**Product: collaborative palletizing robot cell**

**Who and why**
- A rental firm hires cells to packers for seasonal peaks. Each unit is re-sited several times a year and gets rough use.
- Hirers have no fence, and staff walk past the pallets.

**What it must do**
- Stack cartons of up to 40 kg, five a minute, on a pallet on either side. Pallets leave by truck toward the operator's side.
- Pallets: 1200 x 1200 x 150 mm. Stack tops: up to 1900 mm above the floor.
- Cartons: 300 to 350 mm wide, 500 long, 200 to 350 high. They arrive 560 mm above the floor.
- Keep hold of a carton if air or power fails.
- Tool face to ISO 9409-1-50-4-M6, as hirers bring their own grippers.

**Site**
- Floor space with both pallets: 4.0 x 3.3 m. Indoors, IP32.
- Taken apart, it passes a 1.8 m wide doorway.
- Mass without pallets: 550 kg at most, for upper floors.
- Supply: single phase 230 V, 4.4 kW peak; air at 0.5 to 0.8 MPa.
- A failed arm is swapped on site within two hours.

**Safety**
- ISO 10218 and ISO/TS 15066. Finger gaps of 25 mm to ISO 13854.

**Business**
- 200 cells a year. Works cost: 32,000 euros at most.
- We are a mid-sized machine builder with machining, fabrication, painting and electrical assembly. Outside suppliers cover castings, forgings, extrusions, plastics, composites, rubber, circuit boards and motion components.

---

**How far the shoulder must travel**

I start with the farthest carton, because it sizes everything. I put the arm's axis between the pallets, in front of the infeed. The left pallet's outer edge is 1612 mm from the centre line, so a 300 mm carton in its far corner has its middle 1506 mm from the base axis. The highest grip is at 1900 mm and the lowest at 350 mm, on a 200 mm carton lying on the pallet. That is a band of 1550 mm.

With links of 810 and 720 mm and a wrist offset of 152 mm, the arm covers 2 x 741 = 1482 mm of height at that radius. No fixed shoulder height will do. The lift needs 70 mm plus room to carry a carton over the stack. I give it 500 mm, so that the arm stays bent: 49 degrees at the elbow for the top layer, 23 for the lowest. Longer links would need less lift, but they load every joint on every cycle.

**An arm with nothing to trap a hand**

Palletizing needs only four motions, and a parallelogram arm gives them with fewer drives. Its rods close like scissors, though, beside people. I choose six closed joints with all leads inside. Buying a finished 40 kg arm would take most of the 32,000 euros, so we buy gears, motors, bearings and brakes and make the rest. Three joint sizes serve six axes.

With the 6 kg gripper, the shoulder carries 46 x 9.81 x 1.49 = 672 N m at the far corner. The arm itself adds about 280 by my mass estimate. That makes 950 N m against 1090 rated and 1530 peak. The motor gives 9.3 N m x 160 x 0.75 = 1116. The elbow needs about 480 N m of its 580. The first wrist joint needs 46 x 9.81 x 0.152 = 69 N m for the load, of 120. Each joint has a spring-applied brake; the shoulder's 12 N m faces 950 / 160 = 5.9 at the rotor.

Each joint is a hollow stack: crossed roller bearing, strain wave gear, frameless motor, brake, two absolute encoders and drive board. Radial screws close the seams, and two of them stand 3 degrees off pitch, so a joint fits one way only. Nothing is reamed in pairs, which lets the rental firm change any joint for a spare, the elbow together with its bonded upper tube.

We need 400 large, 200 medium, 200 elbow and 600 small housings a year. That is too few for die-casting tools, and milling such hollow shapes from solid wastes most of the billet. They are sand castings in A356 on one core each, with barrel walls of 4 to 5 mm, blended branches, and machining only at the mouths and seats. The large branch ring is thicker than the wall behind it, so the foundry must give it risers and chills of its own.

For the links I compare carbon with drawn aluminium. The upper tube, 110 x 5 and 614 long, weighs 2.7 kg; carbon would save about 1.1 kg and cost far more. Aluminium it is. At the far corner this tube alone lets the load sag 2 to 3 mm, which the controller has to correct.

**A lift that carries a tipping load**

Mast, arm and carton come to about 170 kg, or 1.7 kN. A belt or chain hoist would hang that over people on one flexible part. I use a 25 x 10 ball screw, with a 750 W servo driving it through a 2:1 toothed belt: 2.4 x 2 x 2π / 0.010 x 0.87 = 2.6 kN. A second brake of 8 N m sits on the screw itself, where the load asks 1700 x 0.010 / 2π = 2.7 N m. Once it is closed, a torn belt drops nothing; how fast the drive notices a tear in motion is to be tested. The motor's own encoder would miss a torn belt. So the screw carries a magnet ring with a read head beside it, and the drive trips the brake when screw and motor disagree.

The mast is a 180 x 300 x 6 steel tube with two size 25 rails in four fixed blocks, 210 mm apart in height. A moment of 1000 N m puts 1000 / 0.21 / 2 = 2.4 kN on each block. The right blocks lie on a milled seat with a reference edge; the left ones get shims ground to the measured gap. So the weldment needs no fine tolerance.

When the arm tips the mast, the nut must not bend the screw. The mast therefore stands on the nut's carrier on two 8 mm rollers. At the 7 kN peak their line pressure is about 1300 MPa. S235 would yield from about 400, so both plates are 450 HB wear steel.

**Standing firm, yet through the door**

On feet 466 mm apart, arm and load tip the cell with about 0.69 kN m over the foot line. The remaining 330 kg or so hold it with 330 x 9.81 x 0.233 = 0.75. Next to nothing is left for a stop. Ballast would eat the mass limit, so two box-tube beams slide into a sleeve across the rear and carry floor anchors at their tips. Each is held by four M10 screws. With them out, the base is 1505 mm wide. At the rear they leave the pallets' way to the front free.

The skirts end 6 mm above the floor with no fork pockets, so the cell moves on four jacking castors, which I put in its kit. The front pair sits on a bar screwed to 10 mm plates on the ends of the base rails, behind the front cover. These plates lie 2 mm behind the skirts' edges, so the bar has 3 mm pads where it meets them. The rear pair takes the side beams' M10 holes, with loose nut bars in the sleeve. Each castor bears about 470 x 9.81 / 4 = 1.2 kN. The wheels stay within the 1505 mm width but at least 580 mm from the centre line. With the arm folded, and the mass centred even 1 m up, the base tips only past 30 degrees. The castors, their bar and the nut bars aren't in the model yet. How it rolls over sills is to be tested.

Base, column and cabinet are laser-cut sheet and plate on sawn tube, welded and painted. At 200 a year this needs jigs but no press tools. The infeed is a separate frame of 17 rollers, linked by elastic belts to one gear motor, with a swinging guide for lanes from about 270 to 397 mm.

**Keeping hold of the carton**

Single suction cups need resetting for each carton; a foam face does not. Twenty cells of 1340 mm² at 50 kPa lift 1340 N, against 392 N of weight. Each cell has a check valve, so an uncovered one costs little vacuum. When power fails, the air valve keeps its state, so the ejector draws on, and the release valve is shut without current. For lost air, a 15 L receiver under the deck gives 15 x 4.8 = 72 NL. That is 12 s at 360 NL/min, and perhaps 9 s once the air has cooled.

The air gear sits in a niche open to the outside and shut off from the switchgear. Leads and hose climb through a cable chain and the mast to a socket in the arm plate, then through the hollow joints. They bend at three diameters or more.

**Building and mending it**

Base, column weldment, mast and cabinet shell are welded and painted first. The mast goes into the column complete with its drive; then come cabinet, arm from the foot outward, gripper and conveyor. For a swap, one plug under a screwed cover and four M12 screws outside the foot free the whole arm. It weighs about 70 kg, so a hoist is needed.

**Where it meets the brief, and where it doesn't**

- 40 kg at the farthest corner: to be tested. Without the catch described below, the shoulder holds it on rated torque by calculation, with 13% or 140 N m spare. Each kilogram of catch takes 9.81 x 1.49 = 15 N m of that, so catch and arm must be weighed before moving loads are tried.
- Stack height and carton range: met. The grip face reaches from 287 to 2269 mm at that corner, where 350 to 1900 is needed, and the lane's 270 to 397 mm takes cartons of 300 to 350 mm.
- Infeed height: met, 560 mm.
- Five a minute: missed while people are near, otherwise to be tested. Two full lift strokes take 5 s and two quarter turns at 1.2 m/s take 3.4 s, of 12 s. At the 1.2 x 280 / 986 = 0.34 m/s that a chest allows (see contact forces), the turns alone take 12 s. This stays open: the buyer must be asked what pace will do with staff near.
- Holding the carton: missed if the arm stops while the air is off, the rest to be tested. The air reserve of about 9 s is thin against a loaded move of up to 8 s. Should the arm stop midway, the carton falls once the reserve is spent, so the gripper must get a spring-closed catch that swings beneath it once it hangs clear of lane and stack; lower down it can still drop by about its own height, which remains a miss unless the buyer allows it. Its linkage, for cartons 200 to 350 mm high, has yet to be worked out. Room for the catch beside the cabinet is to be tested, and its weight costs shoulder spare.
- Tool face: met, with four M6 on a 50 mm circle, a 31.5 mm recess and a 6 mm pin hole.
- Floor space: met, 3.57 x 2.96 m over anchor feet and swung-in guide, of 4.0 x 3.3.
- Doorway: met, 1505 mm of 1800.
- Mass: met on estimate. The budget is 415 kg; a piece-by-piece sum comes nearer 470, of 550 allowed. That leaves 80 for scanners and catch.
- Power: to be tested. Supplies and motors total 4.11 kW, which leaves 0.29 for losses, too little at 90% efficiency. The controller therefore holds the arm to 50 A, or 2.4 kW of its 3.0, which leaves 0.89.
- Air supply: to be tested. At 0.5 MPa I expect 0.39 at the ejector, which needs 0.35.
- IP32: missed until the window under the column is covered, the rest to be tested. The mast's running gap in the lid is 4 to 6 mm, and a 2.5 mm rod must not get in. So a 2 mm rubber wiper on the lid closes the gap round mast and rails, and leaves only a groove of 1 x 1.5 mm beside each rail. The arm plate keeps its finger gap from the wiper; kept from the lid, it would be 23 mm. The rails end 8 mm above the wiper, so they stay in it when the buffers give 7. The 6 mm under the skirts admits a rod too, and from there the column is open through a window of 110 x 300 mm, which must get a cover. Drips past the rails' screw holes, the wiper's wear and the cabinet are to be tested.
- Finger gaps: 25 mm from the lid's wiper to the arm plate even with crushed buffers, and 25 between the elbow's branches. The folded wrist relies on limits in the controller. They must be safety-rated and set to keep 25 mm open in every pose, which the model's joint ranges don't do yet; both the rating and the gaps are to be tested.
- ISO 10218 and contact forces: missed at full speed, the rest to be tested. A 40 kg carton at 1.2 m/s needs slower zones: by ISO/TS 15066 a chest would take 1.2 x √(27 x 25000) = 986 N, of 280 allowed. A head may not be struck at all, so where the carton passes at that height the arm must stop for people, not just slow. Safety scanners that see past both stacks must slow and stop the arm near people, which costs pace. Their places, their fields and the arm's stopping distance have yet to be worked out. The model below has neither the scanners nor the gripper's catch, and both hold up its release.
- Arm swap in two hours: to be tested.
- Re-siting and rough use: not shown. The pull on the floor anchors at an emergency stop, and the shocks that the joints take on the road, have yet to be worked out.
- Cost: not costed. Parts and hours must be added up against the 32,000 euros before release. Own joints, three sizes, sand castings and aluminium tubes serve it.

One more weak spot: the base joint's output bearing has an estimated static safety of only about 1.9 at peak moment. Under shocks 2 or more is usual, so the moment of an emergency stop must be worked out, and a stronger bearing fitted if it comes that high.

design.py (build123d, millimetres) builds the pieces and their assembly, and ends with product, the parts list, where each made piece names the folder of its shop programs. Its other words: bodies: what moves as one, the first standing still; joins: how the copies of a body hold; joints: a tree, each at 0 in the pose drawn; stops: copies that meet at the end of a range; couples: gears, screws, belts and cables; cables: drawn only; order: each copy with the way it comes from, and how far; show: about six seconds of the product at work; yearly: how many are made in a year; spec: the ratings, loads, sizes and flows of such a product; drives: what moves each axis; tools: tool points with their payload; tolerances: datums, sizes and fits that matter, by piece. Part 1 of 6:

FILE: design.py
"""Collaborative palletizing cell, 40 kg: base with side beams, cabinet, lifting column, six-axis arm, foam gripper, roller conveyor."""
import functools
import math
from collections import defaultdict, namedtuple
from contextlib import contextmanager
from types import SimpleNamespace

from build123d import *


# ---------------------------------------------------------------- Arm: links and pose
ARM_Y, SHOULDER_Z = 830, 1376
UPPER_ARM, FOREARM = 810, 720
SWING, UPPER_RISE, FORE_RISE = -28, 55, -15.5
UPPER_TUBE, FORE_TUBE = (110, 5), (80, 4)
UPPER_TUBE_ENDS, FORE_TUBE_ENDS = (101, 95), (80, 70)  # from each joint's axis to the tube's end
BOND = 0.6  # play of a bonded tube in its socket: the glue line, and the tolerance of drawn tube
SLIP, SEAM_SLIP = 0.03, 0.1  # play of a pilot inside a joint and between joints, taken off the spigot
SHAFT_PRESS, TUBE_PRESS, BEARING_PRESS, BUSH_PRESS, SEAL_PRESS, RING_BOND = 0.05, 0.06, 0.012, 0.09, 0.3, 0.06
DOWEL_PLAY = 0.2  # of a clocking dowel in its second hole
LEAD = 0.5  # lead-in chamfer
SEAM_GAP, BAND, BAND_GRIP = 1, 1.5, 1  # grip: how much smaller a seam band is than its seat
WASHER = 1.2  # fitted height of a wave washer
NIP, FRICTION_SHIM = 0.3, 0.15  # the gap that lets a flange draw up on a bearing's ring; diamond coated shim under the flexspline
CLOCKING = 3  # two screws of each seam stand so many degrees off their pitch, so that it fits one way only
BULGE = ((0, 12), (0.55, 8), (0.88, 4), (1, 0))  # how far the neck has grown to the barrel, so far before the barrel begins
CORD, GROOVE = 1.5, (2, 1.15)  # O-rings, squeezed 23%; groove: width and depth under the bore
CAP_SPIGOT, CAP_SCREW_AT, CAP_GROOVE_AT, SEAM_GROOVE_AT = 12.5, 5, 8.5, 1.2  # from the mouth
CAP_SCREW_ANGLES = (55, 180, 305)
RIB_PITCH, RIB_GAP, RIB_DEPTH, RIB_BAND, CAP_FLOOR = 6, 3, 1.5, 0.32, 4.5  # band: the ribbed width as a share of the cap's diameter
LABEL, LABEL_AT, LABEL_R, LABEL_DEPTH = (0.16, 0.56), -0.19, 3, 0.5  # the name plate's recess and its place, as shares of the cap's diameter
HEAT_SEAT, HEAT_SEAT_R, GAP_PAD = 1, 2.5, 2  # a heat block's seat in the cap: depth and corner; fitted thickness of its pad
STANDOFF = 10
PIN_SEAT, PIN_PLAY, PIN_WAY, LEAD_NOTCH = 6, 0.1, 0.5, 3  # a phase pin's glued length and play in the motor case, and its play in brake and cup; the cup's notch for the encoder's lead
TERMINAL, LUG_RING, LUG_BARREL, LUG_LONG = (7, 10, 4), (5.3, 10, 1.1), (4.5, 6.7, 8), 16  # M5 bush: hole, body, height; ring lug DIN 46234 5-10
PIN_GRIP = 0.06  # how much smaller a socket's spring grid is than its pin
PLUG_HIGH, XT30_HIGH, XT30_POLE, XT30_MOUTH = 6.3, 2.6, 2.5, 13  # a JST SH socket with its plug in it; a lying XT30 socket: its poles' height, half their pitch, and from its pins to its mouth

# Drive boards. flat: its distance and direction. phase: core, pin, and the socket's hole, collar and height. pair: from a phase's pin to the middle of its two transistors
# phases: each pin's angle, uneven so that the board fits one way, and its block's turn. leads: each socket's radius, angle and turn. plugs: place and turn; power wires leave along the turned x
LARGE_BOARD = SimpleNamespace(name="Large", thick=2.4, d=124, off=7, flat=(51, 0), hole=44, circle=88, ring=56, head=76, head_circle=66, post_angles=(98, 207, 358), screw_angle=40,
                              phase=(6, 3.6, 5.5, 7, 4), pair=(8.4, -9.9), transistor=2.3, heat_block=(25, 10),
                              phases={"U": (87, 0), "V": (110, 270), "W": (238, 0)},
                              leads={"brake": (32, 234, 180), "motor encoder": (43, 293, 180), "joint encoder": (39, 305, 270)},
                              plugs={"plus in": (-39.5, -10, 0), "minus in": (-39.5, 10, 0), "plus out": (24, 21, 0), "minus out": (24, -21, 0), "CAN in": (-27, 0, 90), "CAN out": (40, -13, 0)})
SMALL_BOARD = SimpleNamespace(name="Small", thick=1.6, d=84, off=7, flat=(37.5, 110), hole=24, circle=56, ring=30, head=48, head_circle=40, post_angles=(106, 212, 332), screw_angle=60,
                              phase=(3, 2, 3.2, 4.2, 3), pair=(6.6, 5.6), transistor=1, heat_block=(15, 6),
                              phases={"U": (74, 270), "V": (162, 90), "W": (232, 270)},
                              leads={"brake": (17, 307, 90), "motor encoder": (32, 133, 90), "joint encoder": (33, 223, 180)},
                              plugs={"power in": (-36, -2, 0), "power out": (1, -24, 0), "CAN in": (20, 9, 0), "CAN out": (21, -6, 0), "gripper": (21, 1.5, 0)})


def joint_size(**sizes):
    """A joint's sizes, with its stations worked out from the output face (z = 0) toward the cap. The branch points along +x."""
    j = SimpleNamespace(**sizes)
    j.rim = j.long - j.cap
    j.seam_at = j.spigot / 2 + 1  # from the socket's mouth
    j.cap_seat = j.barrel - 2 * j.wall + 1.5
    j.bearing_end = j.retainer_long + j.bearing[2]
    j.hub_front = j.retainer_long - 3
    j.spline = j.hub_end + j.cup_long
    j.floor = j.spline + 2
    j.spline_end = j.spline + j.spline_thick
    j.plate_end = j.spline_end + j.flange
    j.front_bearing = j.spline_end + 4
    j.collar = j.front_bearing + j.ball[2]
    j.stack = max(j.plate_end + 3 + j.turns, j.collar + 1.5)
    j.stack_end = j.stack + j.stack_long
    j.rear_bearing = j.stack_end + j.turns + 1
    j.case_end = j.rear_bearing + j.case_floor
    j.brake_end = j.case_end + j.brake[1]
    j.cup_end = j.brake_end + j.cup_high
    j.tube_end = j.cup_end + 5
    j.board_z = j.cup_end + STANDOFF
    j.board_top = j.board_z + j.board.thick
    j.pad_z = j.board_top + j.board.transistor
    j.heat_block_long = j.long - CAP_FLOOR + HEAT_SEAT - j.pad_z - GAP_PAD
    j.reach = j.branch_at + SEAM_GAP + j.branch_long  # from one joint's axis to the next one's branch
    return j


# All that lies inside the joints is of catalogue sizes for strain wave sets 50, 40 and 25
# seam: screw, its length, count; clamp: outside, screw, its length, count, circle; dowel: size, length, circle
# A seam's screws (10.9) clamp socket to spigot. Peak torque and peak moment at once ask 1.3, 1.1 and 0.63 kN of a screw; its friction (0.21) holds 2.1, 1.4 and 0.86, and its cone is the positive stop
# With 75% through the gear the motors give the rated torques: 9.3 N m at 2670 rpm, 4.9 at 3200 and 1.4 at 3600
LARGE = joint_size(
    name="Large", barrel=198, off=7, wall=5, neck=178, neck_long=26, long=234, cap=14, cap_round=8,
    branch_at=100, branch=178, branch_long=117, blend=6, socket=160, spigot=18, spigot_ring=13, seam=(6, 20, 24),
    bearing=(120, 150, 16), race=134, nut=None, clamp=(173, 4, 16, 16, 162), retainer_long=11, seal=(130, 145, 7), web=13, flange_bore=70, hub_screws=(8, 30, 12, 102), dowel=(8, 20, 102), hub_end=34,
    gear=50, ratio=160, gear_d=170, gear_pilot=135, cup_long=41, spline_thick=22, boss=(80, 40, 5), boss_screws=(14, 25, 8, 60), spline_screws=(8, 55, 12, 150), flange=8,
    tube=(36, 32, 34, 40), inner_seal=(36, 50, 7), shaft_bore=38, shaft_end=46, flats=43, ball=(50, 65, 7), rotor=(55, 84), stator=124, stack_long=40, turns=6, case=132, case_floor=10,
    brake=(110, 16), brake_screws=(5, 35), cup_high=11, board=LARGE_BOARD, side=76,
    watts=2600, brake_nm=12, rated=1090, peak=1530, speed=100,
    grams=dict(spline=1500, flex=280, wave=1070, bearing=720, stator=1640, rotor=860, brake=950, ball=52))
MEDIUM = joint_size(
    name="Medium", barrel=162, off=7, wall=5, neck=142, neck_long=45, long=210, cap=14, cap_round=7,
    branch_at=76, branch=132, branch_long=148, blend=6, socket=124, spigot=14, spigot_ring=10, seam=(5, 16, 20),
    bearing=(80, 120, 16), race=98, nut=None, clamp=(137, 3, 16, 16, 128), retainer_long=11, seal=(90, 110, 7), web=12, flange_bore=50, hub_screws=(6, 25, 16, 68), dowel=(4, 16, 68), hub_end=33,
    gear=40, ratio=160, gear_d=135, gear_pilot=110, cup_long=34, spline_thick=17, boss=(64, 32, 4), boss_screws=(10, 20, 8, 50), spline_screws=(6, 45, 12, 120), flange=7,
    tube=(28, 23, 26, 32), inner_seal=(28, 40, 7), shaft_bore=30, shaft_end=37, flats=34.5, ball=(40, 52, 7), rotor=(44, 72), stator=102, stack_long=34, turns=5, case=109, case_floor=10,
    brake=(100, 14), brake_screws=(4, 35), cup_high=11, board=LARGE_BOARD, side=60,
    watts=1650, brake_nm=6, rated=580, peak=800, speed=120,
    grams=dict(spline=780, flex=175, wave=585, bearing=700, stator=920, rotor=590, brake=620, ball=33))
SMALL = joint_size(
    name="Small", barrel=108, off=6, wall=4, neck=94, neck_long=26, long=167, cap=9, cap_round=5,
    branch_at=86, branch=94, branch_long=65, blend=4, socket=72, spigot=12, spigot_ring=10, seam=(4, 20, 16),
    bearing=(50, 80, 13), race=64, nut=(86, 1), clamp=None, retainer_long=10, seal=(58, 72, 7), web=10, flange_bore=24, hub_screws=(6, 20, 8, 39), dowel=(3, 12, 43), hub_end=26,
    gear=25, ratio=120, gear_d=85, gear_pilot=67, cup_long=24, spline_thick=10, boss=(40, 20, 3), boss_screws=(6, 16, 8, 30), spline_screws=(4, 30, 12, 75), flange=5,
    tube=(18, 15, 17, 20), inner_seal=(18, 28, 7), shaft_bore=19, shaft_end=23, flats=21.6, ball=(25, 37, 7), rotor=(28, 40), stator=60, stack_long=25, turns=3, case=66, case_floor=9.5,
    brake=(64, 12), brake_screws=(3, 30), cup_high=10, board=SMALL_BOARD, side=36.5,
    watts=520, brake_nm=2.5, rated=120, peak=217, speed=180,
    grams=dict(spline=190, flex=65, wave=150, bearing=270, stator=275, rotor=120, brake=220, ball=22))
BRAKE_HUB, BRAKE_HUB_WALL, HUB_SLIP = 9, 2.7, 0.04  # the brake's hub slides onto two flats of the rotor shaft
ELBOW = SimpleNamespace(**{**vars(MEDIUM), "name": "Elbow", "neck_long": 42, "long": 208, "rim": 208 - MEDIUM.cap, "branch": 124, "branch_long": 128})
MEDIUM.nose, ELBOW.nose = (122, 132, 122), (98, 110, 92)  # the branch narrows from here to here, to this diameter
MEDIUM.link, ELBOW.link = (UPPER_TUBE, UPPER_TUBE_ENDS[1], 110), (FORE_TUBE, FORE_TUBE_ENDS[0], 120)  # tube, its end, its screws
UPPER_SLEEVE = SimpleNamespace(full=131, end=158, tip=120, screws=109, screw_angle=52.5)
WRIST_SLEEVE = SimpleNamespace(end=115, tip=90, screws=92)
LINK_SCREW_ANGLE = 45
FOOT_FLANGE, FOOT_FLANGE_R, FOOT_SCREWS = (192, 182, 16), 14, (160, 156)  # four M12 outside the foot free the whole arm
FOOT_FLOOR, FOOT_ROOM, FOOT_PILOT, FOOT_WAY, FOOT_PIN = 8, 150, 80, 70, (0, -63)

# Tool flange ISO 9409-1-50-4-M6, stem and vacuum plate
TOOL_D, TOOL_FACE, TOOL_LONG, TOOL_CIRCLE, TOOL_RECESS = 84, 63, 24, 50, 31.5
AIR_AT, SOCKET_AT, LANCE, LANCE_IN = 4.5, -7.5, (8, 1), 8  # air coupling and M8 socket beside the tool's axis; the air pipe in the stem and how far it plugs in
STEM, STEM_WALL, STEM_HEAD, STEM_DROP = 32, 3, 16, 202  # drop: from the tool face to the plate
STEM_FOOT, STEM_FOOT_THICK, STEM_SCREWS = 90, 8, (66, 30)
PLATE_W, PLATE_L, PLATE_H, PLATE_R, PORT_SHEET, FOAM = 250, 370, 27, 10, 3, 10
CHAMBER_DEPTH, CHANNEL_DEPTH, CHAMBER_R = 23, 18, 8
CHAMBERS = [*[(sx * 33, sx * 110, sy * 48, sy * 170) for sx in (-1, 1) for sy in (-1, 1)], (60, 110, -70, 70), (-110, -60, -70, 70), (-26.5, 26.5, -153, 153)]
CHANNELS = [(-50, 50, 100, 130), (-50, 50, -130, -100)]  # from the ejector's chamber to the outer ones
PORTS = [(x, y) for x in (-92, -42, 42, 92) for y in (-145, -87, -29, 29, 87, 145) if abs(x) > 50 or abs(y) > 50]
PORT_D, FOAM_CELL, FOAM_HOLE = 8, (34, 42, 10), 7
PORT_SCREWS = [(x, y) for x in (-117.5, 117.5) for y in (-170, -57, 57, 170)] + [(0, -170), (0, 170), (-45, 0), (45, 0)]
EJECTOR, EJECTOR_PORT, EJECTOR_PORTS, INLET_HIGH = (50, 300), 25, (-132, 0, 132), 12  # air comes in at the middle and leaves at both ends

# ---------------------------------------------------------------- Base
BASE_W, BASE_L, WING_W, WING_L, DECK_Z, SKIRT_Z, SKIN = 742, 1716, 1505, 262, 195, 6, 2
THIN, PAD, LUG, BEAM_CAP, ANCHOR, BRACKET = 1, 12, 6, 3, 5, 3  # thicknesses of guards, column pad, cover lugs, beam caps, floor and guide brackets
WING_Y, UNDER = BASE_L - WING_L, DECK_Z - SKIN
DECK_END = WING_Y + 3 * SKIN
RAIL_X, RAIL, RAIL_FROM, CASTOR_PLATE = 233, (60, 100, 3), 14, 10  # plate: on each rail's front end, for the bar of the front jacking castors
CROSS, CROSS_YS = (40, 40, 3), (130, 620)
BEAM, BEAM_FROM, BEAM_TIP = (80, 100, 4), 380, 1722
ANCHOR_SEAT = (50, 60)  # the floor bracket under a beam's tip, along and across the beam
SLEEVE = (90, 110, 4)
SLEEVE_Y, SLEEVE_Z = BASE_L - SKIN - SLEEVE[0] / 2, UNDER - SLEEVE[1] / 2
BEAM_Y, BEAM_Z = SLEEVE_Y + 1, SLEEVE_Z - 1
RAIL_END = SLEEVE_Y - SLEEVE[0] / 2
BEAM_HOLES = [420 + 100 * k for k in range(7)]
FOOT_YS, BEAM_FOOT, PLUG_HOLE = (45, 1380), 1650, 44
COVER_X, COVER_ZS = 358, (80, 174)
SENSOR_X, SENSOR_Y, SENSOR_Z, SENSOR_PLATE, SENSOR_EYE, SENSOR_HOLES = 600, 1338, 92, (190, 132), 14, (85, 84)  # one in each wing, and one in each side facing the pallet's corner block
TRAY_Y, TRAY, INNER_TRAY = 1312, (550, 256, 35), (470, 176, 30)
INLET_X, AIR_X, GLAND_X, INLET_Z = -110, -10, 60, 45
INLET_BOX, INLET_RISE = (75, 120, 60), 45  # the mains inlet stands on a box, 90 above the floor and behind the conveyor's tie, so that the coupler and its lid have room
FLOOR_WAY = (-90, 400, 60)  # cables down through cabinet floor and deck
RECEIVER, RECEIVER_AT, RECEIVER_FOOT, RECEIVER_SPAN = (130, 1200), (110, 20), 3, 156  # 15 litres of air under the deck: size, axis and front end
AIR_HOLES = [(-158, -100, 484, 594, 12), (-158, -100, 646, 714, 12)]  # hoses and drains down through the niche's floor and the deck
PALLET, PALLET_Y, PALLET_XS = (1200, 1200, 150), 243, (978, -1012)

# ---------------------------------------------------------------- Cabinet
CABINET_W, CABINET_L, TOP_Z, DESK_Z, CORNER, SHEET = 342, 735, 1155, 882, 24, 1.5
HALF = CABINET_W / 2
DESK_RUN = TOP_Z - DESK_Z  # the desk rises at 45 degrees
DESK = Plane((0, 0, DESK_Z), x_dir=(1, 0, 0), z_dir=(0, -1, 1))
SCREEN, SCREEN_AT = (262, 166), 236  # the glass in the desk's window, over a 12.1 inch display of 261 x 163
SCREEN_CASE, SCREEN_STUDS = (284, 192, 40), (200, 214)  # its case lies behind the desk, on four flush studs
BUTTON_AT, BUTTON_PITCH, BUTTON_HOLE = 72, 55, 22.5
LAMP_X, LAMP_Y, ISOLATOR_Z, TOP_SCREW_Y, KEY_BEZEL = 130, 348, 688, 648, 32
GRILLE, GRILLE_HOLE, GRILLE_SCREWS, FAN_Z, VENT_AT = 150, 120, 134, 322, (500, 1037)
HATCH_YS, HATCH_ZS, HATCH_STEP, HATCH_LAP, HATCH_AT = (120, 680), (250, 910), (446, 474), 24, (310, 640)  # the opening steps round the air niche; at: where things are passed through
NICHE_X, NICHE_Y, NICHE_Z, NICHE_RIM = -85, 474, 444, 8  # the air gear has a welded niche of its own in the left wall, open to the outside and shut off from the switchgear
MOUNT_X, MOUNT_YS, MOUNT_ZS = 143, (130, 690), (240, 920)
FLOOR_SCREWS = [(x, y) for x in (-110, 110) for y in CROSS_YS]
UPPER_WAY, AIR_WAY, LOWER_WAY, WAY_D = (-150, 915), (-150, 385), (0, 290), 30  # cables and hose through the rear wall
DIN_ZS, DIN_Y, DIN_LONG = (735, 855), 400, 480

# ---------------------------------------------------------------- Column and lift
COLUMN_END, COLUMN_SEAM, COLUMN_R = 1155, 953, 25
STROKE, OVERRUN, SQUEEZE, FINGER_GAP = 500, 5, 7, 25  # the mast stands on its buffers; it works from OVERRUN above them; squeeze: of the buffers in a crash; gap: ISO 13854
TRAVEL = STROKE + 2 * OVERRUN
SOLE, SOLE_X, SOLE_YS = (390, 425, 12), 183, (755, 945, 1135)
SOLE_WINDOW, SOLE_WINDOW_Y = (110, 300), 935  # in sole and deck, for the pulleys and a change of belt
SOLE_TOP, LID_Z = DECK_Z + SOLE[2], TOP_Z - SKIN
MAST, MAST_Y, FACING, RAIL_SEAT = (180, 300, 6), 920, 1, 1.5  # the tube's ends are milled square to its rail seats, and both end plates are screwed on
MAST_LUG, MAST_LUG_YS, MAST_LUG_SUNK, MAST_SCREW_X = (30, 40, 20), (800, 945), 0.5, 67  # welded inside, just short of the ends, so that the plates bear on the tube
PARTITION_Y, PARTITION_ZS, PARTITION_FLANGE = 1012, (420, 1150), 22  # a wall in the mast between the ball screw and the arm's leads
ARM_PLATE, ARM_PLATE_R, ARM_PLATE_Y = (192, 352, 20), 6, 915
LID_WIPER = (254, 340, 2)  # a rubber sheet on the lid, round mast and rails
ARM_PLATE_Z = TOP_Z + LID_WIPER[2] + FINGER_GAP + SQUEEZE
MAST_ZS, NUT_PLATE = (345, ARM_PLATE_Z), 14.5  # ground from 15
NUT_PLATE_Z = MAST_ZS[0] - NUT_PLATE
# The nut floats: the mast stands on its carrier on two rollers, so that the nut shifts and rocks freely when the arm tips the mast sideways (1.3 mm and 0.13 degrees at 1000 N m)
CARRIER, CARRIER_R, CARRIER_BORE, NUT_ROLLER, NUT_ROLLER_AT, FLOAT = (110, 110, 12), 8, 28, (8, 20), 40, 2.5
KEEPER, KEEPER_AT, KEEPER_PLAY, KEEPER_SLOT = (8, 16, 6, 11), 42, 0.3, 9  # two shoulder screws in slots take the nut's torque and keep the carrier
CARRIER_Z = NUT_PLATE_Z - KEEPER[1] + KEEPER_PLAY
NUT_FLANGE = (62, 48, 12)
NUT_Z = CARRIER_Z + CARRIER[2] + NUT_FLANGE[2]
GUIDE_Y, GUIDE_LONG, GUIDE_PITCH, GUIDE_HEIGHT, BLOCK_ZS, BLOCK_HOLES = 1040, 820, 60, 36, (900, 1110), 35  # size 25 profile rail, low blocks
BLOCK, SEAT, SEAT_EDGE, SEAT_PINS = (48, 58), 5, (7, 4), 60  # the right blocks lie on one milled seat with a reference edge, the left ones on shims ground to measure
GUIDE_X = MAST[0] / 2 - RAIL_SEAT
GUIDE_HOLES = [MAST_ZS[0] + 15 + GUIDE_PITCH * k for k in range(14)]
CHEEK_X, CHEEK, CHEEK_YS, WEB = GUIDE_X + GUIDE_HEIGHT + SEAT, 10, (745, 1140), 5
COVER_POST = HALF - SHEET - CHEEK_X - CHEEK
COVER_POSTS = [(y, z) for y in (765, 935, 1120) for z in (420, 1010)]
LID_YS = (790, 1110)
FOOT_Z = ARM_PLATE_Z + ARM_PLATE[2]
FOOT_HIGH = SHOULDER_Z - LARGE.branch_at - SEAM_GAP - FOOT_Z
MAST_SCREWS = [(sx * MAST_SCREW_X, y) for sx in (-1, 1) for y in MAST_LUG_YS]
PLUG_COVER_Y, PLUG_BOX = 1006, (184, 164, 32)  # low enough to leave the finger gap under the shoulder
PLUG_Y, PLUG, PLUG_FLANGE, LEAD_CHANNEL = 1037, (72, 40, 32), (108, 44, 6), (52, 14)  # the arm's leads lie in an open channel from the foot to the socket
SCREW_Y, SCREW_LEAD, SCREW_TOP, BELT_SPAN, BELT_TEETH = 985, 10, 940, 146.25, (24, 48)  # HTD 5M belt, 475 long
SLACKEN, TIGHTEN = 8, 4  # how far each belt's motor slides: to let the belt over the flanges, and to tension it
SERVO_Y = SCREW_Y - BELT_SPAN
BRIDGE, BRIDGE_R, BRIDGE_Y, BRIDGE_Z = (180, 260, 12), 8, 905, 241
BRIDGE_TOP = BRIDGE_Z + BRIDGE[2]
BRIDGE_POSTS = [(x, y) for x in (-75, 75) for y in (790, 940, 1020)]
SERVO_CIRCLE, SERVO_PILOT, SERVO_SHAFT, SUPPORT_CIRCLE, SUPPORT_WAY, NUT_CIRCLE, NUT_D = 90, 70, 40, 62, 38, 51, 40  # 80 mm servo flange, bearing unit FK17, 25 x 10 ball screw
SERVO_PLATE, SERVO_CLAMPS = (122, 92, 8), (104, 56)
SCREW_BRAKE, SCREW_BRAKE_CIRCLE = (94, 17), 82
SCREW_END = -BRIDGE[2] - SERVO_SHAFT  # from the bridge's top to the ends of both shafts
EAR_X, EAR_YS, STOP_Y, LIMIT_Y, BUFFER_X, BUFFER, STOP_BLOCK = 125, (915, 985), 935, 970, 112, (30, 15), (35, 50, 20)
STOP_ZS = (NUT_PLATE_Z - BUFFER[1] - STOP_BLOCK[2] / 2, MAST_ZS[0] + TRAVEL + BUFFER[1] + STOP_BLOCK[2] / 2)
LIMIT_ZS, LIMIT_LONG = (NUT_PLATE_Z + 1, MAST_ZS[0] + TRAVEL - 1), 25  # they switch just before the buffers touch, outside the working stroke
CHAIN_Y, CHAIN_R, CHAIN, CHAIN_LOOP_Z, CHAIN_ENDS = 1102.5, 50, (28, 50), 490, (810, 550)
MAST_WAY_Z = CHAIN_ENDS[1] + 55

# ---------------------------------------------------------------- Conveyor
CONVEYOR_YS, CONVEYOR_X, SIDE, SIDE_TOP = (1685, 2770), 220, (40, 100, 3), 556
INSIDE = CONVEYOR_X - SIDE[0] / 2
LEG, LEG_YS, LEG_Z, LEG_PLATE, BRACE_Z, TIE = (40, 60, 3), (1755, 2520), 93, 20, 165, 40
ROLLER_D, ROLLER_Z, ROLLER_PITCH, ROLLERS, ROLLER_GROOVES, ROLLER_BELT = 50, 535, 62, 17, (-168, -155), (3, 4.7)
ROLLER_HEAD, ROLLER_HEAD_END = 43, -143  # the belts' end of each roller is stepped down
ROLLER_YS = [1738 + ROLLER_PITCH * k for k in range(ROLLERS)]
HEAD_TIE = (CONVEYOR_YS[0] + TIE / 2, 483)
STOP_PLATE, STOP_Z = (480, 135, 5), 527
EYE_AT, EYE_ZS = (100, CONVEYOR_YS[0] + 14), (HEAD_TIE[1] - 30, HEAD_TIE[1] + 30)  # the carton sensor looks up between end stop and first roller
GEAR_MOTOR_Z, GEAR_MOTOR_HOLES, HANGER, GUARD = 375, 73.5, (104, 260, 5), (100, 256, 50)
HANGER_Z = ROLLER_Z + 33 - HANGER[1] / 2
LOW_GUIDE, HIGH_GUIDE, HIGH_GUIDE_Z, GUIDE_YS = (40, 34), (10, 60), 620, (1800, 2228, 2656)
SWING_ARM, SWING_X, BRACKET_YS = (130, 24, 6), -CONVEYOR_X - 4, (1760, 2160, 2560)  # the high guide stands folded back; on its three arms it swings in to lanes down to 270 wide
NIP_COVER_EDGE, NIP_COVER_LIFT, NIP_COVER_LEAD = -146, 1.6, 10  # a strip over the rollers' belts, on washers, 1.4 under the rollers' tops and cut back at the infeed
SPINE = 30
CARTON, CARTON_X = (290, 530, 360), 53


# ================================================================ Features
UP, DOWN, RIGHT, LEFT, BACK, FORE = (0, 0, 1), (0, 0, -1), (1, 0, 0), (-1, 0, 0), (0, 1, 0), (0, -1, 0)
CUT = Mode.SUBTRACT
PITCH = {2.5: 0.45, 3: 0.5, 4: 0.7, 5: 0.8, 6: 1, 8: 1.25, 10: 1.5, 12: 1.75, 14: 2, 16: 2}
CLEAR = {2.5: 2.9, 3: 3.4, 4: 4.5, 5: 5.5, 6: 6.6, 8: 9, 10: 11, 12: 13.5, 14: 15.5}
HEAD = {2.5: 4.5, 3: 5.5, 4: 7, 5: 8.5, 6: 10, 8: 13, 10: 16, 12: 18, 14: 21}
SUNK = 2.24  # a countersunk head's diameter over its thread's
Round = namedtuple("Round", "r")
Drilling = namedtuple("Drilling", "at way d depth through tap pitch thread sink bore ream", defaults=(True, 0, 0, 0, 0, None, False))


def polar(r, angle, z=0):
    return (r * math.cos(math.radians(angle)), r * math.sin(math.radians(angle)), z)


def circle(d, count, z=0, start=0, centre=(0, 0)):
    return [tuple(Vector(*centre) + Vector(polar(d / 2, start + 360 * k / count, z))) for k in range(count)]


def corners(w, l, z=0, centre=(0, 0)):
    return [(centre[0] + sx * w / 2, centre[1] + sy * l / 2, z) for sx, sy in ((1, 1), (-1, 1), (-1, -1), (1, -1))]


def spokes(d, count, start=0, on=Plane.XY):
    """Mouths and ways of radial holes round a circle on a plane."""
    mouths = [on.from_local_coords(p) for p in circle(d, count, 0, start)]
    return [(tuple(p), tuple((on.origin - p).normalized())) for p in mouths]


def spokes_at(d, angles, on=Plane.XY):
    return [spokes(d, 1, angle, on)[0] for angle in angles]


def plain(d, at, way, depth, through=True, ream=False):
    return Drilling(at, way, d, depth, through, ream=ream)


def clear(m, at, way, depth, sunk=None, bored=0):
    """A clearance hole; sunk: how far a countersunk head lies under the face; bored: the depth of a counterbore."""
    return Drilling(at, way, CLEAR[m], depth, sink=0 if sunk is None else round(SUNK * m + 2 * sunk, 2), bore=(HEAD[m] + 1 + (m > 6), bored) if bored else None)


def tapped(m, at, way, thread, blind=False, pitch=None):
    pitch = pitch or PITCH[m]
    return Drilling(at, way, round(m - pitch + 0.001, 1 if m > 3 else 2), thread + (3 * pitch if blind else 0), not blind, m, pitch, thread)


def drill(holes):
    """Cuts holes from the part that is being built. Threads stand at their major diameter."""
    cutters = []
    for h in holes:
        wall = [((h.tap or h.d) / 2, -1)]
        if h.sink:
            wall = [(h.sink / 2 + 1, -1), (h.d / 2, (h.sink - h.d) / 2)]
        if h.bore:
            wall = [(h.bore[0] / 2, -1), (h.bore[0] / 2, h.bore[1]), (h.d / 2, h.bore[1])]
        if h.tap and not h.through:
            wall += [(h.tap / 2, h.thread), (h.d / 2, h.thread)]
        end = h.depth + h.through
        face = Face(Wire.make_polygon([(r, 0, z) for r, z in [(0, -1), *wall, (wall[-1][0], end), (0, end)]]))
        cutters.append(Plane(h.at, z_dir=h.way).location * Solid.revolve(face, 360, Axis.Z))
    add(cutters, mode=CUT)


def contour(points):
    """A closed outline as (start, end, middle of the arc or None). A third value on a corner is its chamfer, or Round(radius)."""
    marks = []
    for before, p, after in zip(points[-1:] + points[:-1], points, points[1:] + points[:1]):
        here = Vector(p[:2])
        if len(p) < 3 or not p[2]:
            marks.append((here, here, None))
            continue
        a, b = ((Vector(q[:2]) - here).normalized() for q in (before, after))
        half = math.radians(a.get_angle(b)) / 2
        back = p[2].r / math.tan(half) if isinstance(p[2], Round) else p[2]
        middle = here + (a + b).normalized() * (p[2].r / math.sin(half) - p[2].r) if isinstance(p[2], Round) else None
        marks.append((here + a * back, here + b * back, middle))
    runs = [run for mark, after in zip(marks, marks[1:] + marks[:1]) for run in (mark, (mark[1], after[0], None))]
    return [run for run in runs if (run[0] - run[1]).length > 1e-6]


def outline(points, on=Plane.XY):
    return on * Face(Wire([Edge.make_line(a, b) if m is None else Edge.make_three_point_arc(a, m, b) for a, b, m in contour(points)]))


def turn(points, on=Plane.XY, mode=Mode.ADD):
    """Revolves a half section of (radius, height) about the plane's normal."""
    revolve(outline(points, Plane(on.origin, x_dir=on.x_dir, z_dir=-on.y_dir)), Axis(on.origin, on.z_dir), mode=mode)


def ring(bore, d, z0, z1, edge=0):
    return [(bore / 2, z0, bore and edge), (d / 2, z0, edge), (d / 2, z1, edge), (bore / 2, z1, bore and edge)]


def disc(d, z0, z1, at=(0, 0), on=Plane.XY, mode=Mode.ADD):
    add(Solid.make_cylinder(d / 2, abs(z1 - z0), Plane(on.from_local_coords((*at[:2], min(z0, z1))), x_dir=on.x_dir, z_dir=on.z_dir)), mode=mode)


def oblong(x0, x1, y0, y1, r=0):
    return [(x, y, r and Round(r)) for x, y in ((x0, y0), (x1, y0), (x1, y1), (x0, y1))]


def slot(d, y0, y1, x=0):
    """A slot between two centres along y, as (x0, x1, y0, y1, r)."""
    return (x - d / 2, x + d / 2, y0 - d / 2, y1 + d / 2, d / 2)


def prism(points, z0, z1, on=Plane.XY, mode=Mode.ADD):
    extrude(outline(points, on.offset(z0)), z1 - z0, dir=on.z_dir, mode=mode)


def slab(w, l, z0, z1, r=0, at=(0, 0), on=Plane.XY, mode=Mode.ADD):
    prism(oblong(at[0] - w / 2, at[0] + w / 2, at[1] - l / 2, at[1] + l / 2, r), z0, z1, on, mode)


def hexagon(flats, z0, z1, mode=Mode.ADD):
    prism([p[:2] for p in circle(flats / math.cos(math.pi / 6), 6)], z0, z1, mode=mode)


def box_tube(section, z0, z1, on=Plane.XY):
    w, h, wall = section
    slab(w, h, z0, z1, 2 * wall, on=on)
    slab(w - 2 * wall, h - 2 * wall, z0, z1, wall, on=on, mode=CUT)


def folded(points, t, r=None):
    """The section of a bent sheet: one face follows the points, the metal lies to their left, r is the inside radius."""
    p, r = [Vector(q) for q in points], r or t
    ways = [(b - a).normalized() for a, b in zip(p, p[1:])]
    lefts = [Vector(-w.Y, w.X) for w in ways]
    near, far = [points[0]], [tuple(p[0] + lefts[0] * t)[:2]]
    for k in range(1, len(p) - 1):
        inward = ways[k - 1].cross(ways[k]).Z > 0
        mitre = p[k] + (lefts[k - 1] + lefts[k]) * (t / (1 + lefts[k - 1].dot(lefts[k])))
        near.append((*points[k], Round(r + t * inward)))
        far.append((mitre.X, mitre.Y, Round(r + t * (not inward))))
    return near + [points[-1], tuple(p[-1] + lefts[-1] * t)[:2]] + far[::-1]


def pan(size, t):
    """A sheet with four edges bent up, lying on z = 0."""
    w, l, h = size
    for across, along, on in ((w, l, Plane.XZ), (l, w, Plane.YZ)):
        prism(folded([(-across / 2, h), (-across / 2, 0), (across / 2, 0), (across / 2, h)], t), 2 * t + 0.5 - along / 2, along / 2 - 2 * t - 0.5, on)


def along_x(x=0, z=0):
    return Plane((x, 0, z), x_dir=BACK, z_dir=RIGHT)


def turned(profile, holes=()):
    with BuildPart() as piece:
        turn(profile)
        if holes:
            drill(holes)
    return piece.part


# ================================================================ Standard parts
def make_screw(kind, m, long):
    key = {2.5: 2, 3: 2.5, 4: 3, 5: 4, 6: 5, 8: 6, 10: 8, 12: 10, 14: 12, 16: 14}[m]
    tip = [(m / 2, -long, min(0.12 * m, 0.6)), (0, -long)]
    with BuildPart() as screw:
        if kind == "ISO4762":
            top = m
            turn([(0, m), (HEAD[m] / 2, m, 0.08 * m), (HEAD[m] / 2, 0), (m / 2, 0), *tip])
        elif kind == "ISO7380":
            top, key = 0.55 * m, 0.62 * m
            turn([(0, top), (0.42 * m, top), (0.76 * m, 0.32 * m), (0.95 * m, 0.08 * m), (0.95 * m, 0), (m / 2, 0), *tip])
        elif kind == "ISO10642":
            top, key = 0, 0.65 * m
            turn([(0, 0), (SUNK * m / 2, 0), (m / 2, -(SUNK - 1) * m / 2), *tip])
        else:
            top, key = 0, m / 2
            turn([(0, 0), (m / 2, 0), *tip])
        hexagon(key, top - 0.44 * m, top, CUT)
    return screw.part


def make_nut(m, flats, high):
    with BuildPart() as nut:
        hexagon(flats, 0, high)
        disc(m, 0, high, mode=CUT)
    return nut.part


NUTS = {"ISO4032 M5": (5, 8, 4.7), "ISO4032 M6": (6, 10, 5.2), "ISO4035 M12x1": (12, 18, 6), "ISO4035 M16": (16, 24, 8)}
CLINCH, RIVET_NUT, STUD = {4: (5.4, 7.9), 5: (6.4, 8.7)}, {6: (9, 5, 13), 8: (11, 6, 16)}, 15  # hole and body; hole, grip and length; length


def clinch_hole(m, at, way, depth):
    return plain(CLINCH[m][0], at, way, depth)


def rivet_hole(m, at, way, depth):
    return Drilling(at, way, RIVET_NUT[m][0], depth, sink=RIVET_NUT[m][0] + 2)


def make_clinch_nut(m):
    shank, body = (d / 2 for d in CLINCH[m])
    return turned([(m / 2, -0.9), (shank, -0.9), (shank, 0), (body, 0), (body, 2), (m / 2, 2)])


def make_rivet_nut(m):  # without the bulge that setting raises behind the wall
    d, grip, long = RIVET_NUT[m]
    return turned([(m / 2 + 0.5, 0), (d / 2 + 1, 0), (d / 2, -1), (d / 2, -long, LEAD), (m / 2, -long), (m / 2, -grip), (m / 2 + 0.5, -grip)])


def make_post(m, high):
    """Hexagon standoff with a stud below and a thread above."""
    with BuildPart() as post:
        hexagon({3: 5.5, 4: 7, 5: 8}[m], 0, high)
        turn([(0, 0), (m / 2, 0), (m / 2, -2 * m, 0.3), (0, -2 * m)])
        disc(m, high - 2.4 * m, high, mode=CUT)
    return post.part


def make_shoulder_screw():
    d, long, m, thread_long = KEEPER
    with BuildPart() as screw:
        turn([(0, long + 5.5), (6.5, long + 5.5, LEAD), (6.5, long), (d / 2, long), (d / 2, 0), (m / 2, 0), (m / 2, -thread_long, LEAD), (0, -thread_long)])
        hexagon(4, long + 2.5, long + 5.5, CUT)
    return screw.part


def make_o_ring(bore, cord):
    with BuildPart() as seal:
        Torus((bore + cord) / 2, cord / 2)
    return seal.part


def make_race(size, outer, split=None):
    bore, d, width = size
    split = split or bore + 0.32 * (d - bore)
    return turned(ring(split + 0.4, d, 0, width, 0.3) if outer else ring(bore, split, 0, width, 0.3))


# ================================================================ Joints: housings and caps
def branch_profile(j, stock=0):
    r, end = j.branch / 2, j.branch_long + stock
    if not hasattr(j, "nose"):
        return [(0, 0), (r, 0), (r, end), (0, end)]
    start, stop, tip = j.nose
    return [(0, 0), (r, 0), (r, start, Round(6)), (tip / 2, stop, Round(6)), (tip / 2, end), (0, end)]


def housing_skin(j, stock=0):
    """The casting's outside: a neck on the axis, a barrel that bulges away from the branch, and the branch blended in."""
    r, ahead = j.barrel / 2, 20
    with BuildPart() as skin:
        rows = [(0, -ahead), *[(grown, j.neck_long - back) for grown, back in BULGE], (1, j.rim + ahead)]
        loft([Face(Wire.make_circle(j.neck / 2 + grown * (r - j.neck / 2), Plane((-grown * j.off, 0, z), x_dir=LEFT, z_dir=UP))) for grown, z in rows], ruled=True)
        turn(branch_profile(j, stock), along_x(z=j.branch_at))
        on_branch = lambda p: abs(math.hypot(p.Y, p.Z - j.branch_at) - j.branch / 2) < 0.01
        fillet([e for e in skin.edges() if e.geom_type not in (GeomType.LINE, GeomType.CIRCLE) and all(on_branch(e @ t) for t in (0.2, 0.5, 0.8))], j.blend)
        slab(400, 400, -stock, j.rim + stock, mode=Mode.INTERSECT)
    return skin.part


def housing_room(j, past=0):
    """What the sand core leaves hollow. It runs past the three mouths by so much."""
    stock, inner, branch = 2, j.barrel - 2 * j.wall, along_x(z=j.branch_at)
    with BuildPart() as room:
        if hasattr(j, "link"):
            (tube, wall), end, _ = j.link
            wide = j.branch / 2 - j.wall - 2
            turn([(0, 0), (wide, 0), (wide, end - 14), (tube / 2 - wall, end - 5), (tube / 2 - wall, end + stock), (tube / 2 - stock, end + stock + wall), (tube / 2 - stock, j.branch_long + past), (0, j.branch_long + past)], branch)
        else:
            wide, narrow, seat = j.branch / 2 - j.wall - 2, j.socket / 2 - 4, j.branch_long - j.spigot
            turn([(0, 0), (wide, 0), (wide, seat - 14), (narrow, seat - 6), (narrow, j.branch_long + past), (0, j.branch_long + past)], branch)
        if j is ELBOW:
            mouth, neck = j.socket / 2 - 4, j.neck / 2 - j.wall - 1
            turn([(0, -past), (mouth, -past), (mouth, j.spigot + 5), (neck, j.spigot + 12), (neck, j.neck_long + 4), (0, j.neck_long + 4)])
            floor = j.neck_long + 4
        else:
            disc(j.gear_d + 6, -50, j.floor, mode=CUT)
            disc(j.gear_pilot - 2 * stock, -past, j.floor + 1)
            floor = j.floor
        seat = j.rim - CAP_SPIGOT
        turn([(0, floor), (inner / 2, floor, Round(3)), (inner / 2, seat - 0.5), (inner / 2 - 1.2, seat + 0.7), (inner / 2 - 1.2, j.rim + past), (0, j.rim + past)], Plane((-j.off, 0, 0)))
    return room.part


def front_bore(j):
    """The clamp ring's recess, or the nut's thread and its relief; then bearing seat, gear pilot and the gear's seat, as (radius, z)."""
    step, seat = j.retainer_long + NIP, (j.bearing[1] + SLIP) / 2
    r = j.nut[0] / 2 if j.nut else (j.clamp[0] + SEAM_SLIP) / 2
    relief = [(r, step - 3), (r + 0.2, step - 3), (r + 0.2, step)] if j.nut else [(r, step)]
    return [(0, 0), (r + LEAD, 0), (r, LEAD), *relief, (seat, step, LEAD), (seat, j.bearing_end),
            (j.gear_pilot / 2, j.bearing_end, LEAD), (j.gear_pilot / 2, j.spline, LEAD), (j.gear_d / 2 + 0.5, j.spline), (j.gear_d / 2 + 0.5, j.spline + 5), (0, j.spline + 5)]


def mouth(d, end, depth):
    """A socket that is open toward +z at end, with its lead-in."""
    return [(0, end - depth), (d / 2, end - depth), (d / 2, end - LEAD), (d / 2 + LEAD, end), (0, end)]


def seam_angles(j):
    count = j.seam[2]
    return [360 * k / count + {1: -CLOCKING, count - 1: CLOCKING}.get(k, 0) for k in range(count)]


def seam_holes(j, on, d=None):
    """Through the socket's wall. Nothing is reamed in pairs, so any joint fits any link."""
    d = d or j.neck - 2 * BAND
    return [clear(j.seam[0], p, w, (d - j.socket) / 2, sunk=0.3) for p, w in spokes_at(d, seam_angles(j), on)]


def spigot_holes(j, on, wall, blind=0):
    """blind: the threads' depth, where they end in the wall."""
    return [tapped(j.seam[0], p, w, blind or wall, bool(blind)) for p, w in spokes_at(j.socket, seam_angles(j), on)]


def link_holes(d, tube, on, start=LINK_SCREW_ANGLE):
    return [clear(4, p, w, (d - tube) / 2, sunk=0.4) for p, w in spokes(d, 4, start, on)]


def cap_holes(j):
    return [clear(3, p, w, (j.barrel - j.cap_seat) / 2, sunk=0.15) for p, w in spokes_at(j.barrel, CAP_SCREW_ANGLES, Plane((-j.off, 0, j.rim - CAP_SCREW_AT)))]


def branch_holes(j):
    if hasattr(j, "link"):
        (tube, _), _, at = j.link
        return link_holes(j.branch if at < j.nose[0] else j.nose[2], tube, along_x(at, j.branch_at))
    return seam_holes(j, along_x(j.branch_long - j.seam_at, j.branch_at))


def spline_circle(j, z):
    _, _, count, d = j.spline_screws
    return circle(d, count, z, 180 / count)


def clamp_circle(j, z):
    return circle(j.clamp[4], j.clamp[3], z, 180 / j.clamp[3])


KNUCKLE_SEAM = seam_holes(ELBOW, Plane.XY.offset(ELBOW.seam_at))


def housing_holes(j):
    if j is ELBOW:
        return cap_holes(j) + branch_holes(j) + KNUCKLE_SEAM
    m, long = j.spline_screws[:2]
    thread = long - j.spline_thick - 2 * j.flange + 2 * PITCH[m]
    holes = cap_holes(j) + branch_holes(j) + [tapped(m, p, DOWN, thread, blind=True) for p in spline_circle(j, j.spline)]
    return holes + ([tapped(j.clamp[1], p, UP, 11.5, blind=True) for p in clamp_circle(j, j.retainer_long + NIP)] if j.clamp else [])


def make_housing(j):
    branch = along_x(z=j.branch_at)
    with BuildPart() as housing:
        add(housing_skin(j))
        add(housing_room(j, 1), mode=CUT)
        turn(mouth(j.cap_seat, j.rim, CAP_SPIGOT + 1), Plane((-j.off, 0, 0)), CUT)
        if j is ELBOW:
            turn(mouth(j.socket, 0, j.spigot), Plane((0, 0, 0), z_dir=DOWN), CUT)
            turn(ring(j.neck - 2 * BAND, j.neck + 30, 0, j.spigot), mode=CUT)
        else:
            turn(front_bore(j), mode=CUT)
        if hasattr(j, "link"):
            (tube, _), end, _ = j.link
            turn(mouth(tube + BOND, j.branch_long, j.branch_long - end), branch, CUT)
        else:
            turn(mouth(j.socket, j.branch_long, j.spigot), branch, CUT)
            turn(ring(j.neck - 2 * BAND, j.neck + 30, j.branch_long - j.spigot, j.branch_long), branch, CUT)
        drill(housing_holes(j))
    return housing.part


def groove(socket, top, play=SEAM_SLIP):
    """An O-ring's groove in the spigot for that socket, from below."""
    r, floor, low = (socket - play) / 2, socket / 2 - GROOVE[1], top - GROOVE[0]
    return [(r, low), (floor, low), (floor, top), (r, top)]


def cap_profile(j):
    r, seat = j.barrel / 2, (j.cap_seat - SEAM_SLIP) / 2
    return [(0, j.cap - CAP_FLOOR), (seat - 4.5, j.cap - CAP_FLOOR), (seat - 4.5, -CAP_SPIGOT, LEAD), (seat, -CAP_SPIGOT, LEAD), *groove(j.cap_seat, -CAP_GROOVE_AT),
            (seat, 0), (r, 0, 0.3), (r, j.cap, Round(j.cap_round)), (0, j.cap)]


def cap_grooves(j):
    return [RIB_PITCH * k for k in range(int(RIB_BAND * j.barrel / RIB_PITCH) + 1)]


def cap_label(j):
    x, w, l = (round(share * j.barrel) for share in (LABEL_AT, *LABEL))
    return (x - w / 2, x + w / 2, -l / 2, l / 2)


def phase_pins(b, z=0):
    return [polar(b.circle / 2, angle, z) for angle, _ in b.phases.values()]


def transistor_pairs(b):
    """Place and turn of each phase's two transistors on the board."""
    return [(*tuple(Vector(pin) + Vector(b.pair).rotate(Axis.Z, turned_by))[:2], turned_by) for pin, (_, turned_by) in zip(phase_pins(b), b.phases.values())]


def heat_seats(j):
    """The heat blocks' seats under the cap, as (x0, x1, y0, y1) from its middle."""
    long, wide = j.board.heat_block[0] / 2 + HEAT_SEAT_R, j.board.heat_block[1] / 2 + 0.1
    return [(x + j.off - a, x + j.off + a, y - b, y + b) for x, y, turned_by in transistor_pairs(j.board) for a, b in [(wide, long) if turned_by % 180 else (long, wide)]]


def cap_taps(j):
    return [tapped(3, p, w, 4.5) for p, w in spokes_at(j.cap_seat - 0.1, CAP_SCREW_ANGLES, Plane.XY.offset(-CAP_SCREW_AT))]


def make_cap(j):
    floor = j.cap - CAP_FLOOR
    with BuildPart() as cap:
        turn(cap_profile(j))
        with BuildSketch(Plane.XY.offset(j.cap)), Locations(*[(x, 0) for x in cap_grooves(j)]):
            Rectangle(RIB_GAP, j.barrel)
        extrude(amount=-RIB_DEPTH, mode=CUT)  # cooling ribs on the branch's side
        prism(oblong(*cap_label(j), LABEL_R), j.cap - LABEL_DEPTH, j.cap, mode=CUT)
        for seat in heat_seats(j):
            prism(oblong(*seat, HEAT_SEAT_R), floor, floor + HEAT_SEAT, mode=CUT)
        drill(cap_taps(j))
    return cap.part


def make_heat_block(b, high):  # takes the heat of a phase's two transistors to the ribbed cap; their gap pad has the same section
    with BuildPart() as block:
        slab(*b.heat_block, 0, high)
    return block.part


def make_band(j):
    return turned(ring(j.neck - 2 * BAND - BAND_GRIP, j.neck, 0, j.spigot))


# ================================================================ Joints: output side
def retainer_profile(j):
    """The ring nut or clamp ring that presses the bearing's outer ring and holds the lip seal."""
    seal, depth, long, nose = j.seal[1] / 2, j.seal[2], j.retainer_long, j.bearing[1] / 2 - 0.5
    if j.nut:
        r, edge = j.nut[0] / 2, j.nut[1] * 0.7
        outside = [(r, 0, edge), (r, long - 2.5, edge), (nose, long - 2.5), (nose, long, 0.3)]
    else:
        outside = [(j.clamp[0] / 2, 0, 0.3), (j.clamp[0] / 2, long, LEAD)]
    return [(seal, 0, LEAD), *outside, (seal - 1.5, long, 0.3), (seal - 1.5, depth), (seal, depth)]


def retainer_holes(j):
    if j.nut:
        return [plain(3, p, UP, 4, through=False) for p in circle((j.nut[0] + j.seal[1]) / 2 - 0.5, 4)]
    return [clear(j.clamp[1], p, UP, j.retainer_long, bored=j.clamp[1] + 0.5) for p in clamp_circle(j, 0)]


def make_retainer(j):
    return turned(retainer_profile(j), retainer_holes(j))

def make_lip_seal(size):
    lip, r, wide = size[0] / 2, (size[1] + SEAL_PRESS) / 2, size[2]
    return turned([(lip + 0.8, 0), (r, 0, 0.3), (r, wide, 0.5), (r - 1.5, wide), (r - 1.5, 1.8), (lip + 2.4, 1.8), (lip + 2.4, wide - 1), (lip + 0.8, wide - 1), (lip - 0.25, wide - 2)])


def hub_start(j):
    return 180 / math.lcm(j.hub_screws[2], j.boss_screws[2])


def hub_circle(j, z):
    _, _, count, d = j.hub_screws
    return circle(d, count, z, hub_start(j))


def hub_dowel(j, z):
    return polar(j.dowel[2] / 2, hub_start(j) + 180 / j.hub_screws[2], z)


def flange_profile(j):
    """Its rim bears on the inner ring and its web stays clear of the hub, so that the screws clamp the ring."""
    r, front, recess, land, web = (j.socket - SEAM_SLIP) / 2, -SEAM_GAP - j.spigot, j.socket / 2 - j.spigot_ring, j.seal[0] / 2, j.hub_front - NIP
    return [(j.flange_bore / 2, j.hub_front - j.web, 1), (recess, j.hub_front - j.web), (recess, front, LEAD), (r, front, 1), *groove(j.socket, -SEAM_GAP - SEAM_GROOVE_AT), (r, -SEAM_GAP, LEAD),
            (land, -SEAM_GAP), (land, j.retainer_long, 1), (j.bearing[0] / 2 + SLIP, j.retainer_long, LEAD), (j.bearing[0] / 2 + SLIP, web), (j.flange_bore / 2, web, LEAD)]


def flange_holes(j):
    return [clear(j.hub_screws[0], p, UP, j.web - NIP) for p in hub_circle(j, j.hub_front - j.web)]


def flange_pin_hole(j):
    """The hub's dowel only clocks the flange; the screws' friction carries the torque."""
    return [plain(j.dowel[0] + DOWEL_PLAY, hub_dowel(j, j.hub_front - j.web), UP, j.web - NIP)]


def flange_taps(j):
    return spigot_holes(j, Plane.XY.offset(-SEAM_GAP - j.seam_at), j.spigot_ring)


def make_output_flange(j):
    return turned(flange_profile(j), flange_holes(j) + flange_pin_hole(j) + flange_taps(j))


def hub_profile(j):
    bore, journal, pilot, shoulder, face = j.tube[0] / 2, (j.bearing[0] + 0.02) / 2, (j.boss[1] - SLIP) / 2, j.seal[0] / 2 - 0.5, j.hub_end - FRICTION_SHIM
    return [(j.tube[3] / 2 + 0.25, j.hub_front), (journal, j.hub_front, LEAD), (journal, j.bearing_end), (shoulder, j.bearing_end, 0.3), (shoulder, face, LEAD), (pilot, face),
            (pilot, j.hub_end + j.boss[2] - 0.5, 0.3), (bore, j.hub_end + j.boss[2] - 0.5), (bore, j.hub_front + 2, LEAD), (j.tube[3] / 2 + 0.25, j.hub_front + 2)]


def boss_circle(j, z):
    return circle(j.boss_screws[3], j.boss_screws[2], z)


def hub_holes(j):
    thick, (d, long, _) = j.hub_end - FRICTION_SHIM - j.hub_front, j.dowel
    return ([tapped(m, p, UP, thick) for m, places in ((j.hub_screws[0], hub_circle(j, j.hub_front)), (j.boss_screws[0], boss_circle(j, j.hub_front))) for p in places]
            + [plain(d, hub_dowel(j, j.hub_front), UP, long / 2 + 1, through=False, ream=True)])


def make_hub(j):
    return turned(hub_profile(j), hub_holes(j))


def make_friction_shim(j):
    return turned(ring(j.boss[1] + 0.4, j.boss[0], j.hub_end - FRICTION_SHIM, j.hub_end), [clear(j.boss_screws[0], p, DOWN, FRICTION_SHIM) for p in boss_circle(j, j.hub_end)])


def tube_profile(j):
    """Pressed into the hub; the inner lip seal and the support bush run on it, and the encoder's ring stops on its step."""
    (seat, bore, end, collar), front, step = (d / 2 for d in j.tube), j.hub_front + 0.2, j.cup_end + 0.5
    return [(bore, front, 0.3), (collar, front), (collar, j.hub_front + 2), (seat + TUBE_PRESS / 2, j.hub_front + 2), (seat + TUBE_PRESS / 2, j.hub_end - 1), (seat - SLIP, j.hub_end), (seat - SLIP, step, 0.2),
            (end, step), (end, j.tube_end, 0.3), (bore, j.tube_end, 0.3)]


def make_cable_tube(j):
    return turned(tube_profile(j))


# ================================================================ Joints: gear, motor, brake, encoders
def gear_pitch(j):
    return j.gear * 2.54


def make_circular_spline(j):
    r, pilot, bore = j.gear_d / 2, j.gear_pilot / 2 - SLIP / 2, gear_pitch(j) / 2 + 0.1
    return turned([(bore, j.spline - 3, 0.3), (pilot, j.spline - 3, 0.3), (pilot, j.spline), (r, j.spline, LEAD), (r, j.spline_end, LEAD), (pilot, j.spline_end), (pilot, j.spline_end + 2, 0.4), (bore, j.spline_end + 2, 0.3)],
                  [clear(j.spline_screws[0], p, DOWN, j.spline_thick) for p in spline_circle(j, j.spline_end)])


def flexspline_holes(j):
    return [clear(j.boss_screws[0], p, DOWN, j.boss[2]) for p in boss_circle(j, j.hub_end + j.boss[2])]


def make_flexspline(j):
    boss, bore, floor, r = j.boss[0] / 2, j.boss[1] / 2, j.hub_end + j.boss[2], gear_pitch(j) / 2
    return turned([(bore, j.hub_end, 0.4), (boss, j.hub_end), (boss, floor - 0.8), (r, floor - 0.8, Round(2)), (r, j.spline_end), (r - 0.8, j.spline_end), (r - 0.8, floor, Round(1.2)), (bore, floor)], flexspline_holes(j))


def make_wave_generator(j):
    """Its hub has a nose for the lip seal that keeps the gear's grease out of the hollow shaft."""
    bore, r, front, end = j.shaft_end / 2, gear_pitch(j) / 2 - 0.9, j.spline + 1, j.spline_end
    seat, nose = j.inner_seal[1] / 2, front - j.inner_seal[2]
    return turned([(bore, front), (seat, front), (seat, nose, LEAD), (seat + 2.5, nose), (seat + 2.5, front + 3), (0.74 * r, front + 3), (0.74 * r, front), (r, front, LEAD), (r, end, LEAD), (bore, end, 0.4)])


def plate_profile(j):
    recess, seat, spigot = j.gear_pilot / 2, (j.ball[1] + SLIP) / 2, (j.stator - SLIP) / 2
    return [(seat - 2, j.spline_end + 2.3), (recess, j.spline_end + 2.3), (recess, j.spline_end, LEAD), (j.gear_d / 2, j.spline_end, LEAD), (j.gear_d / 2, j.plate_end, LEAD), (spigot, j.plate_end),
            (spigot, j.plate_end + 2, LEAD), (seat + 2.5, j.plate_end + 2), (seat + 2.5, j.collar, 0.3), (seat, j.collar, LEAD), (seat, j.front_bearing), (seat - 2, j.front_bearing)]


def plate_holes(j):
    return [clear(j.spline_screws[0], p, DOWN, j.flange) for p in spline_circle(j, j.plate_end)]


def make_bearing_plate(j):
    return turned(plate_profile(j), plate_holes(j))


def case_profile(j):
    bore, seat, flange, washer = j.stator / 2, (j.ball[1] + SLIP) / 2, j.plate_end + j.flange, j.rear_bearing + j.ball[2] + WASHER
    return [(bore, j.plate_end, LEAD), (j.gear_d / 2, j.plate_end, LEAD), (j.gear_d / 2, flange, LEAD), (j.case / 2, flange), (j.case / 2, j.case_end, LEAD), (seat - 2, j.case_end, 0.3), (seat - 2, washer),
            (seat, washer), (seat, j.rear_bearing, LEAD), (bore - 1, j.rear_bearing), (bore - 1, j.stack_end), (bore, j.stack_end)]


def case_flange_holes(j):
    return [clear(j.spline_screws[0], p, DOWN, j.flange) for p in spline_circle(j, j.plate_end + j.flange)]


def pin_holes(j, z, depth, play=PIN_WAY):
    return [plain(j.board.phase[0] + play, p, DOWN, depth) for p in phase_pins(j.board, z)]


def brake_circle(j, z):
    return circle(j.board.circle, 3, z, j.board.screw_angle)


def case_floor_holes(j):
    return [tapped(j.brake_screws[0], p, DOWN, j.case_floor) for p in brake_circle(j, j.case_end)] + pin_holes(j, j.case_end, j.case_floor, 0)


def make_phase_pin(j):
    """Crimped to the winding's lead and glued in the motor case. Brake and encoder cup slide over the three pins, and the board plugs onto them."""
    core, pin, *_, high = j.board.phase
    foot, shoulder = j.case_end - PIN_SEAT, j.board_z - 1
    return turned([(0, foot), ((core - PIN_PLAY) / 2, foot, 0.3), ((core - PIN_PLAY) / 2, shoulder, 0.3), (pin / 2, shoulder), (pin / 2, j.board_top + high, LEAD), (0, j.board_top + high)])


def make_motor_case(j):
    return turned(case_profile(j), case_flange_holes(j) + case_floor_holes(j))


def make_stator(j):
    bore, r = j.rotor[1] / 2 + 0.5, j.stator / 2 - 0.03
    coil = max(bore + 1.5, j.ball[1] / 2 + 3.5)
    return turned([(bore, j.stack), (coil, j.stack), (coil, j.stack - j.turns, 1), (r - 1.5, j.stack - j.turns, 1), (r - 1.5, j.stack), (r, j.stack), (r, j.stack_end, 0.4),
                   (r - 1.5, j.stack_end), (r - 1.5, j.stack_end + j.turns, 1), (coil, j.stack_end + j.turns, 1), (coil, j.stack_end), (bore, j.stack_end)])


def make_rotor(j):
    return turned(ring(j.rotor[0], j.rotor[1], j.stack, j.stack_end, 0.4))


def shaft_rear(j):
    return j.cup_end - 4.5


def shaft_profile(j):
    bore, end, journal, seat, slide = j.shaft_bore / 2, (j.shaft_end + SHAFT_PRESS) / 2, (j.ball[0] + BEARING_PRESS) / 2, j.rotor[0] / 2 - 0.025, (j.shaft_end - HUB_SLIP) / 2
    front, rear = j.spline + 1, shaft_rear(j)
    return [(bore, front, 0.3), (end, front, LEAD), (end, j.spline_end), (journal, j.spline_end, 0.3), (journal, j.collar), (seat, j.collar), (seat, j.collar + 0.5), (seat + 2, j.collar + 0.5), (seat + 2, j.stack),
            (seat, j.stack), (seat, j.rear_bearing, 0.3), (journal, j.rear_bearing), (journal, j.case_end, 0.3), (slide, j.case_end), (slide, rear, LEAD), (bore, rear, 0.3)]


def make_rotor_shaft(j):
    with BuildPart() as shaft:
        turn(shaft_profile(j))
        for sx in (-1, 1):
            slab(10, j.shaft_end, j.case_end, shaft_rear(j), at=(sx * ((j.flats - HUB_SLIP) / 2 + 5), 0), mode=CUT)
    return shaft.part


def make_wave_washer(j):  # a plain ring of the fitted height
    return turned(ring(j.ball[1] - 6, j.ball[1] - 0.8, 0, WASHER))
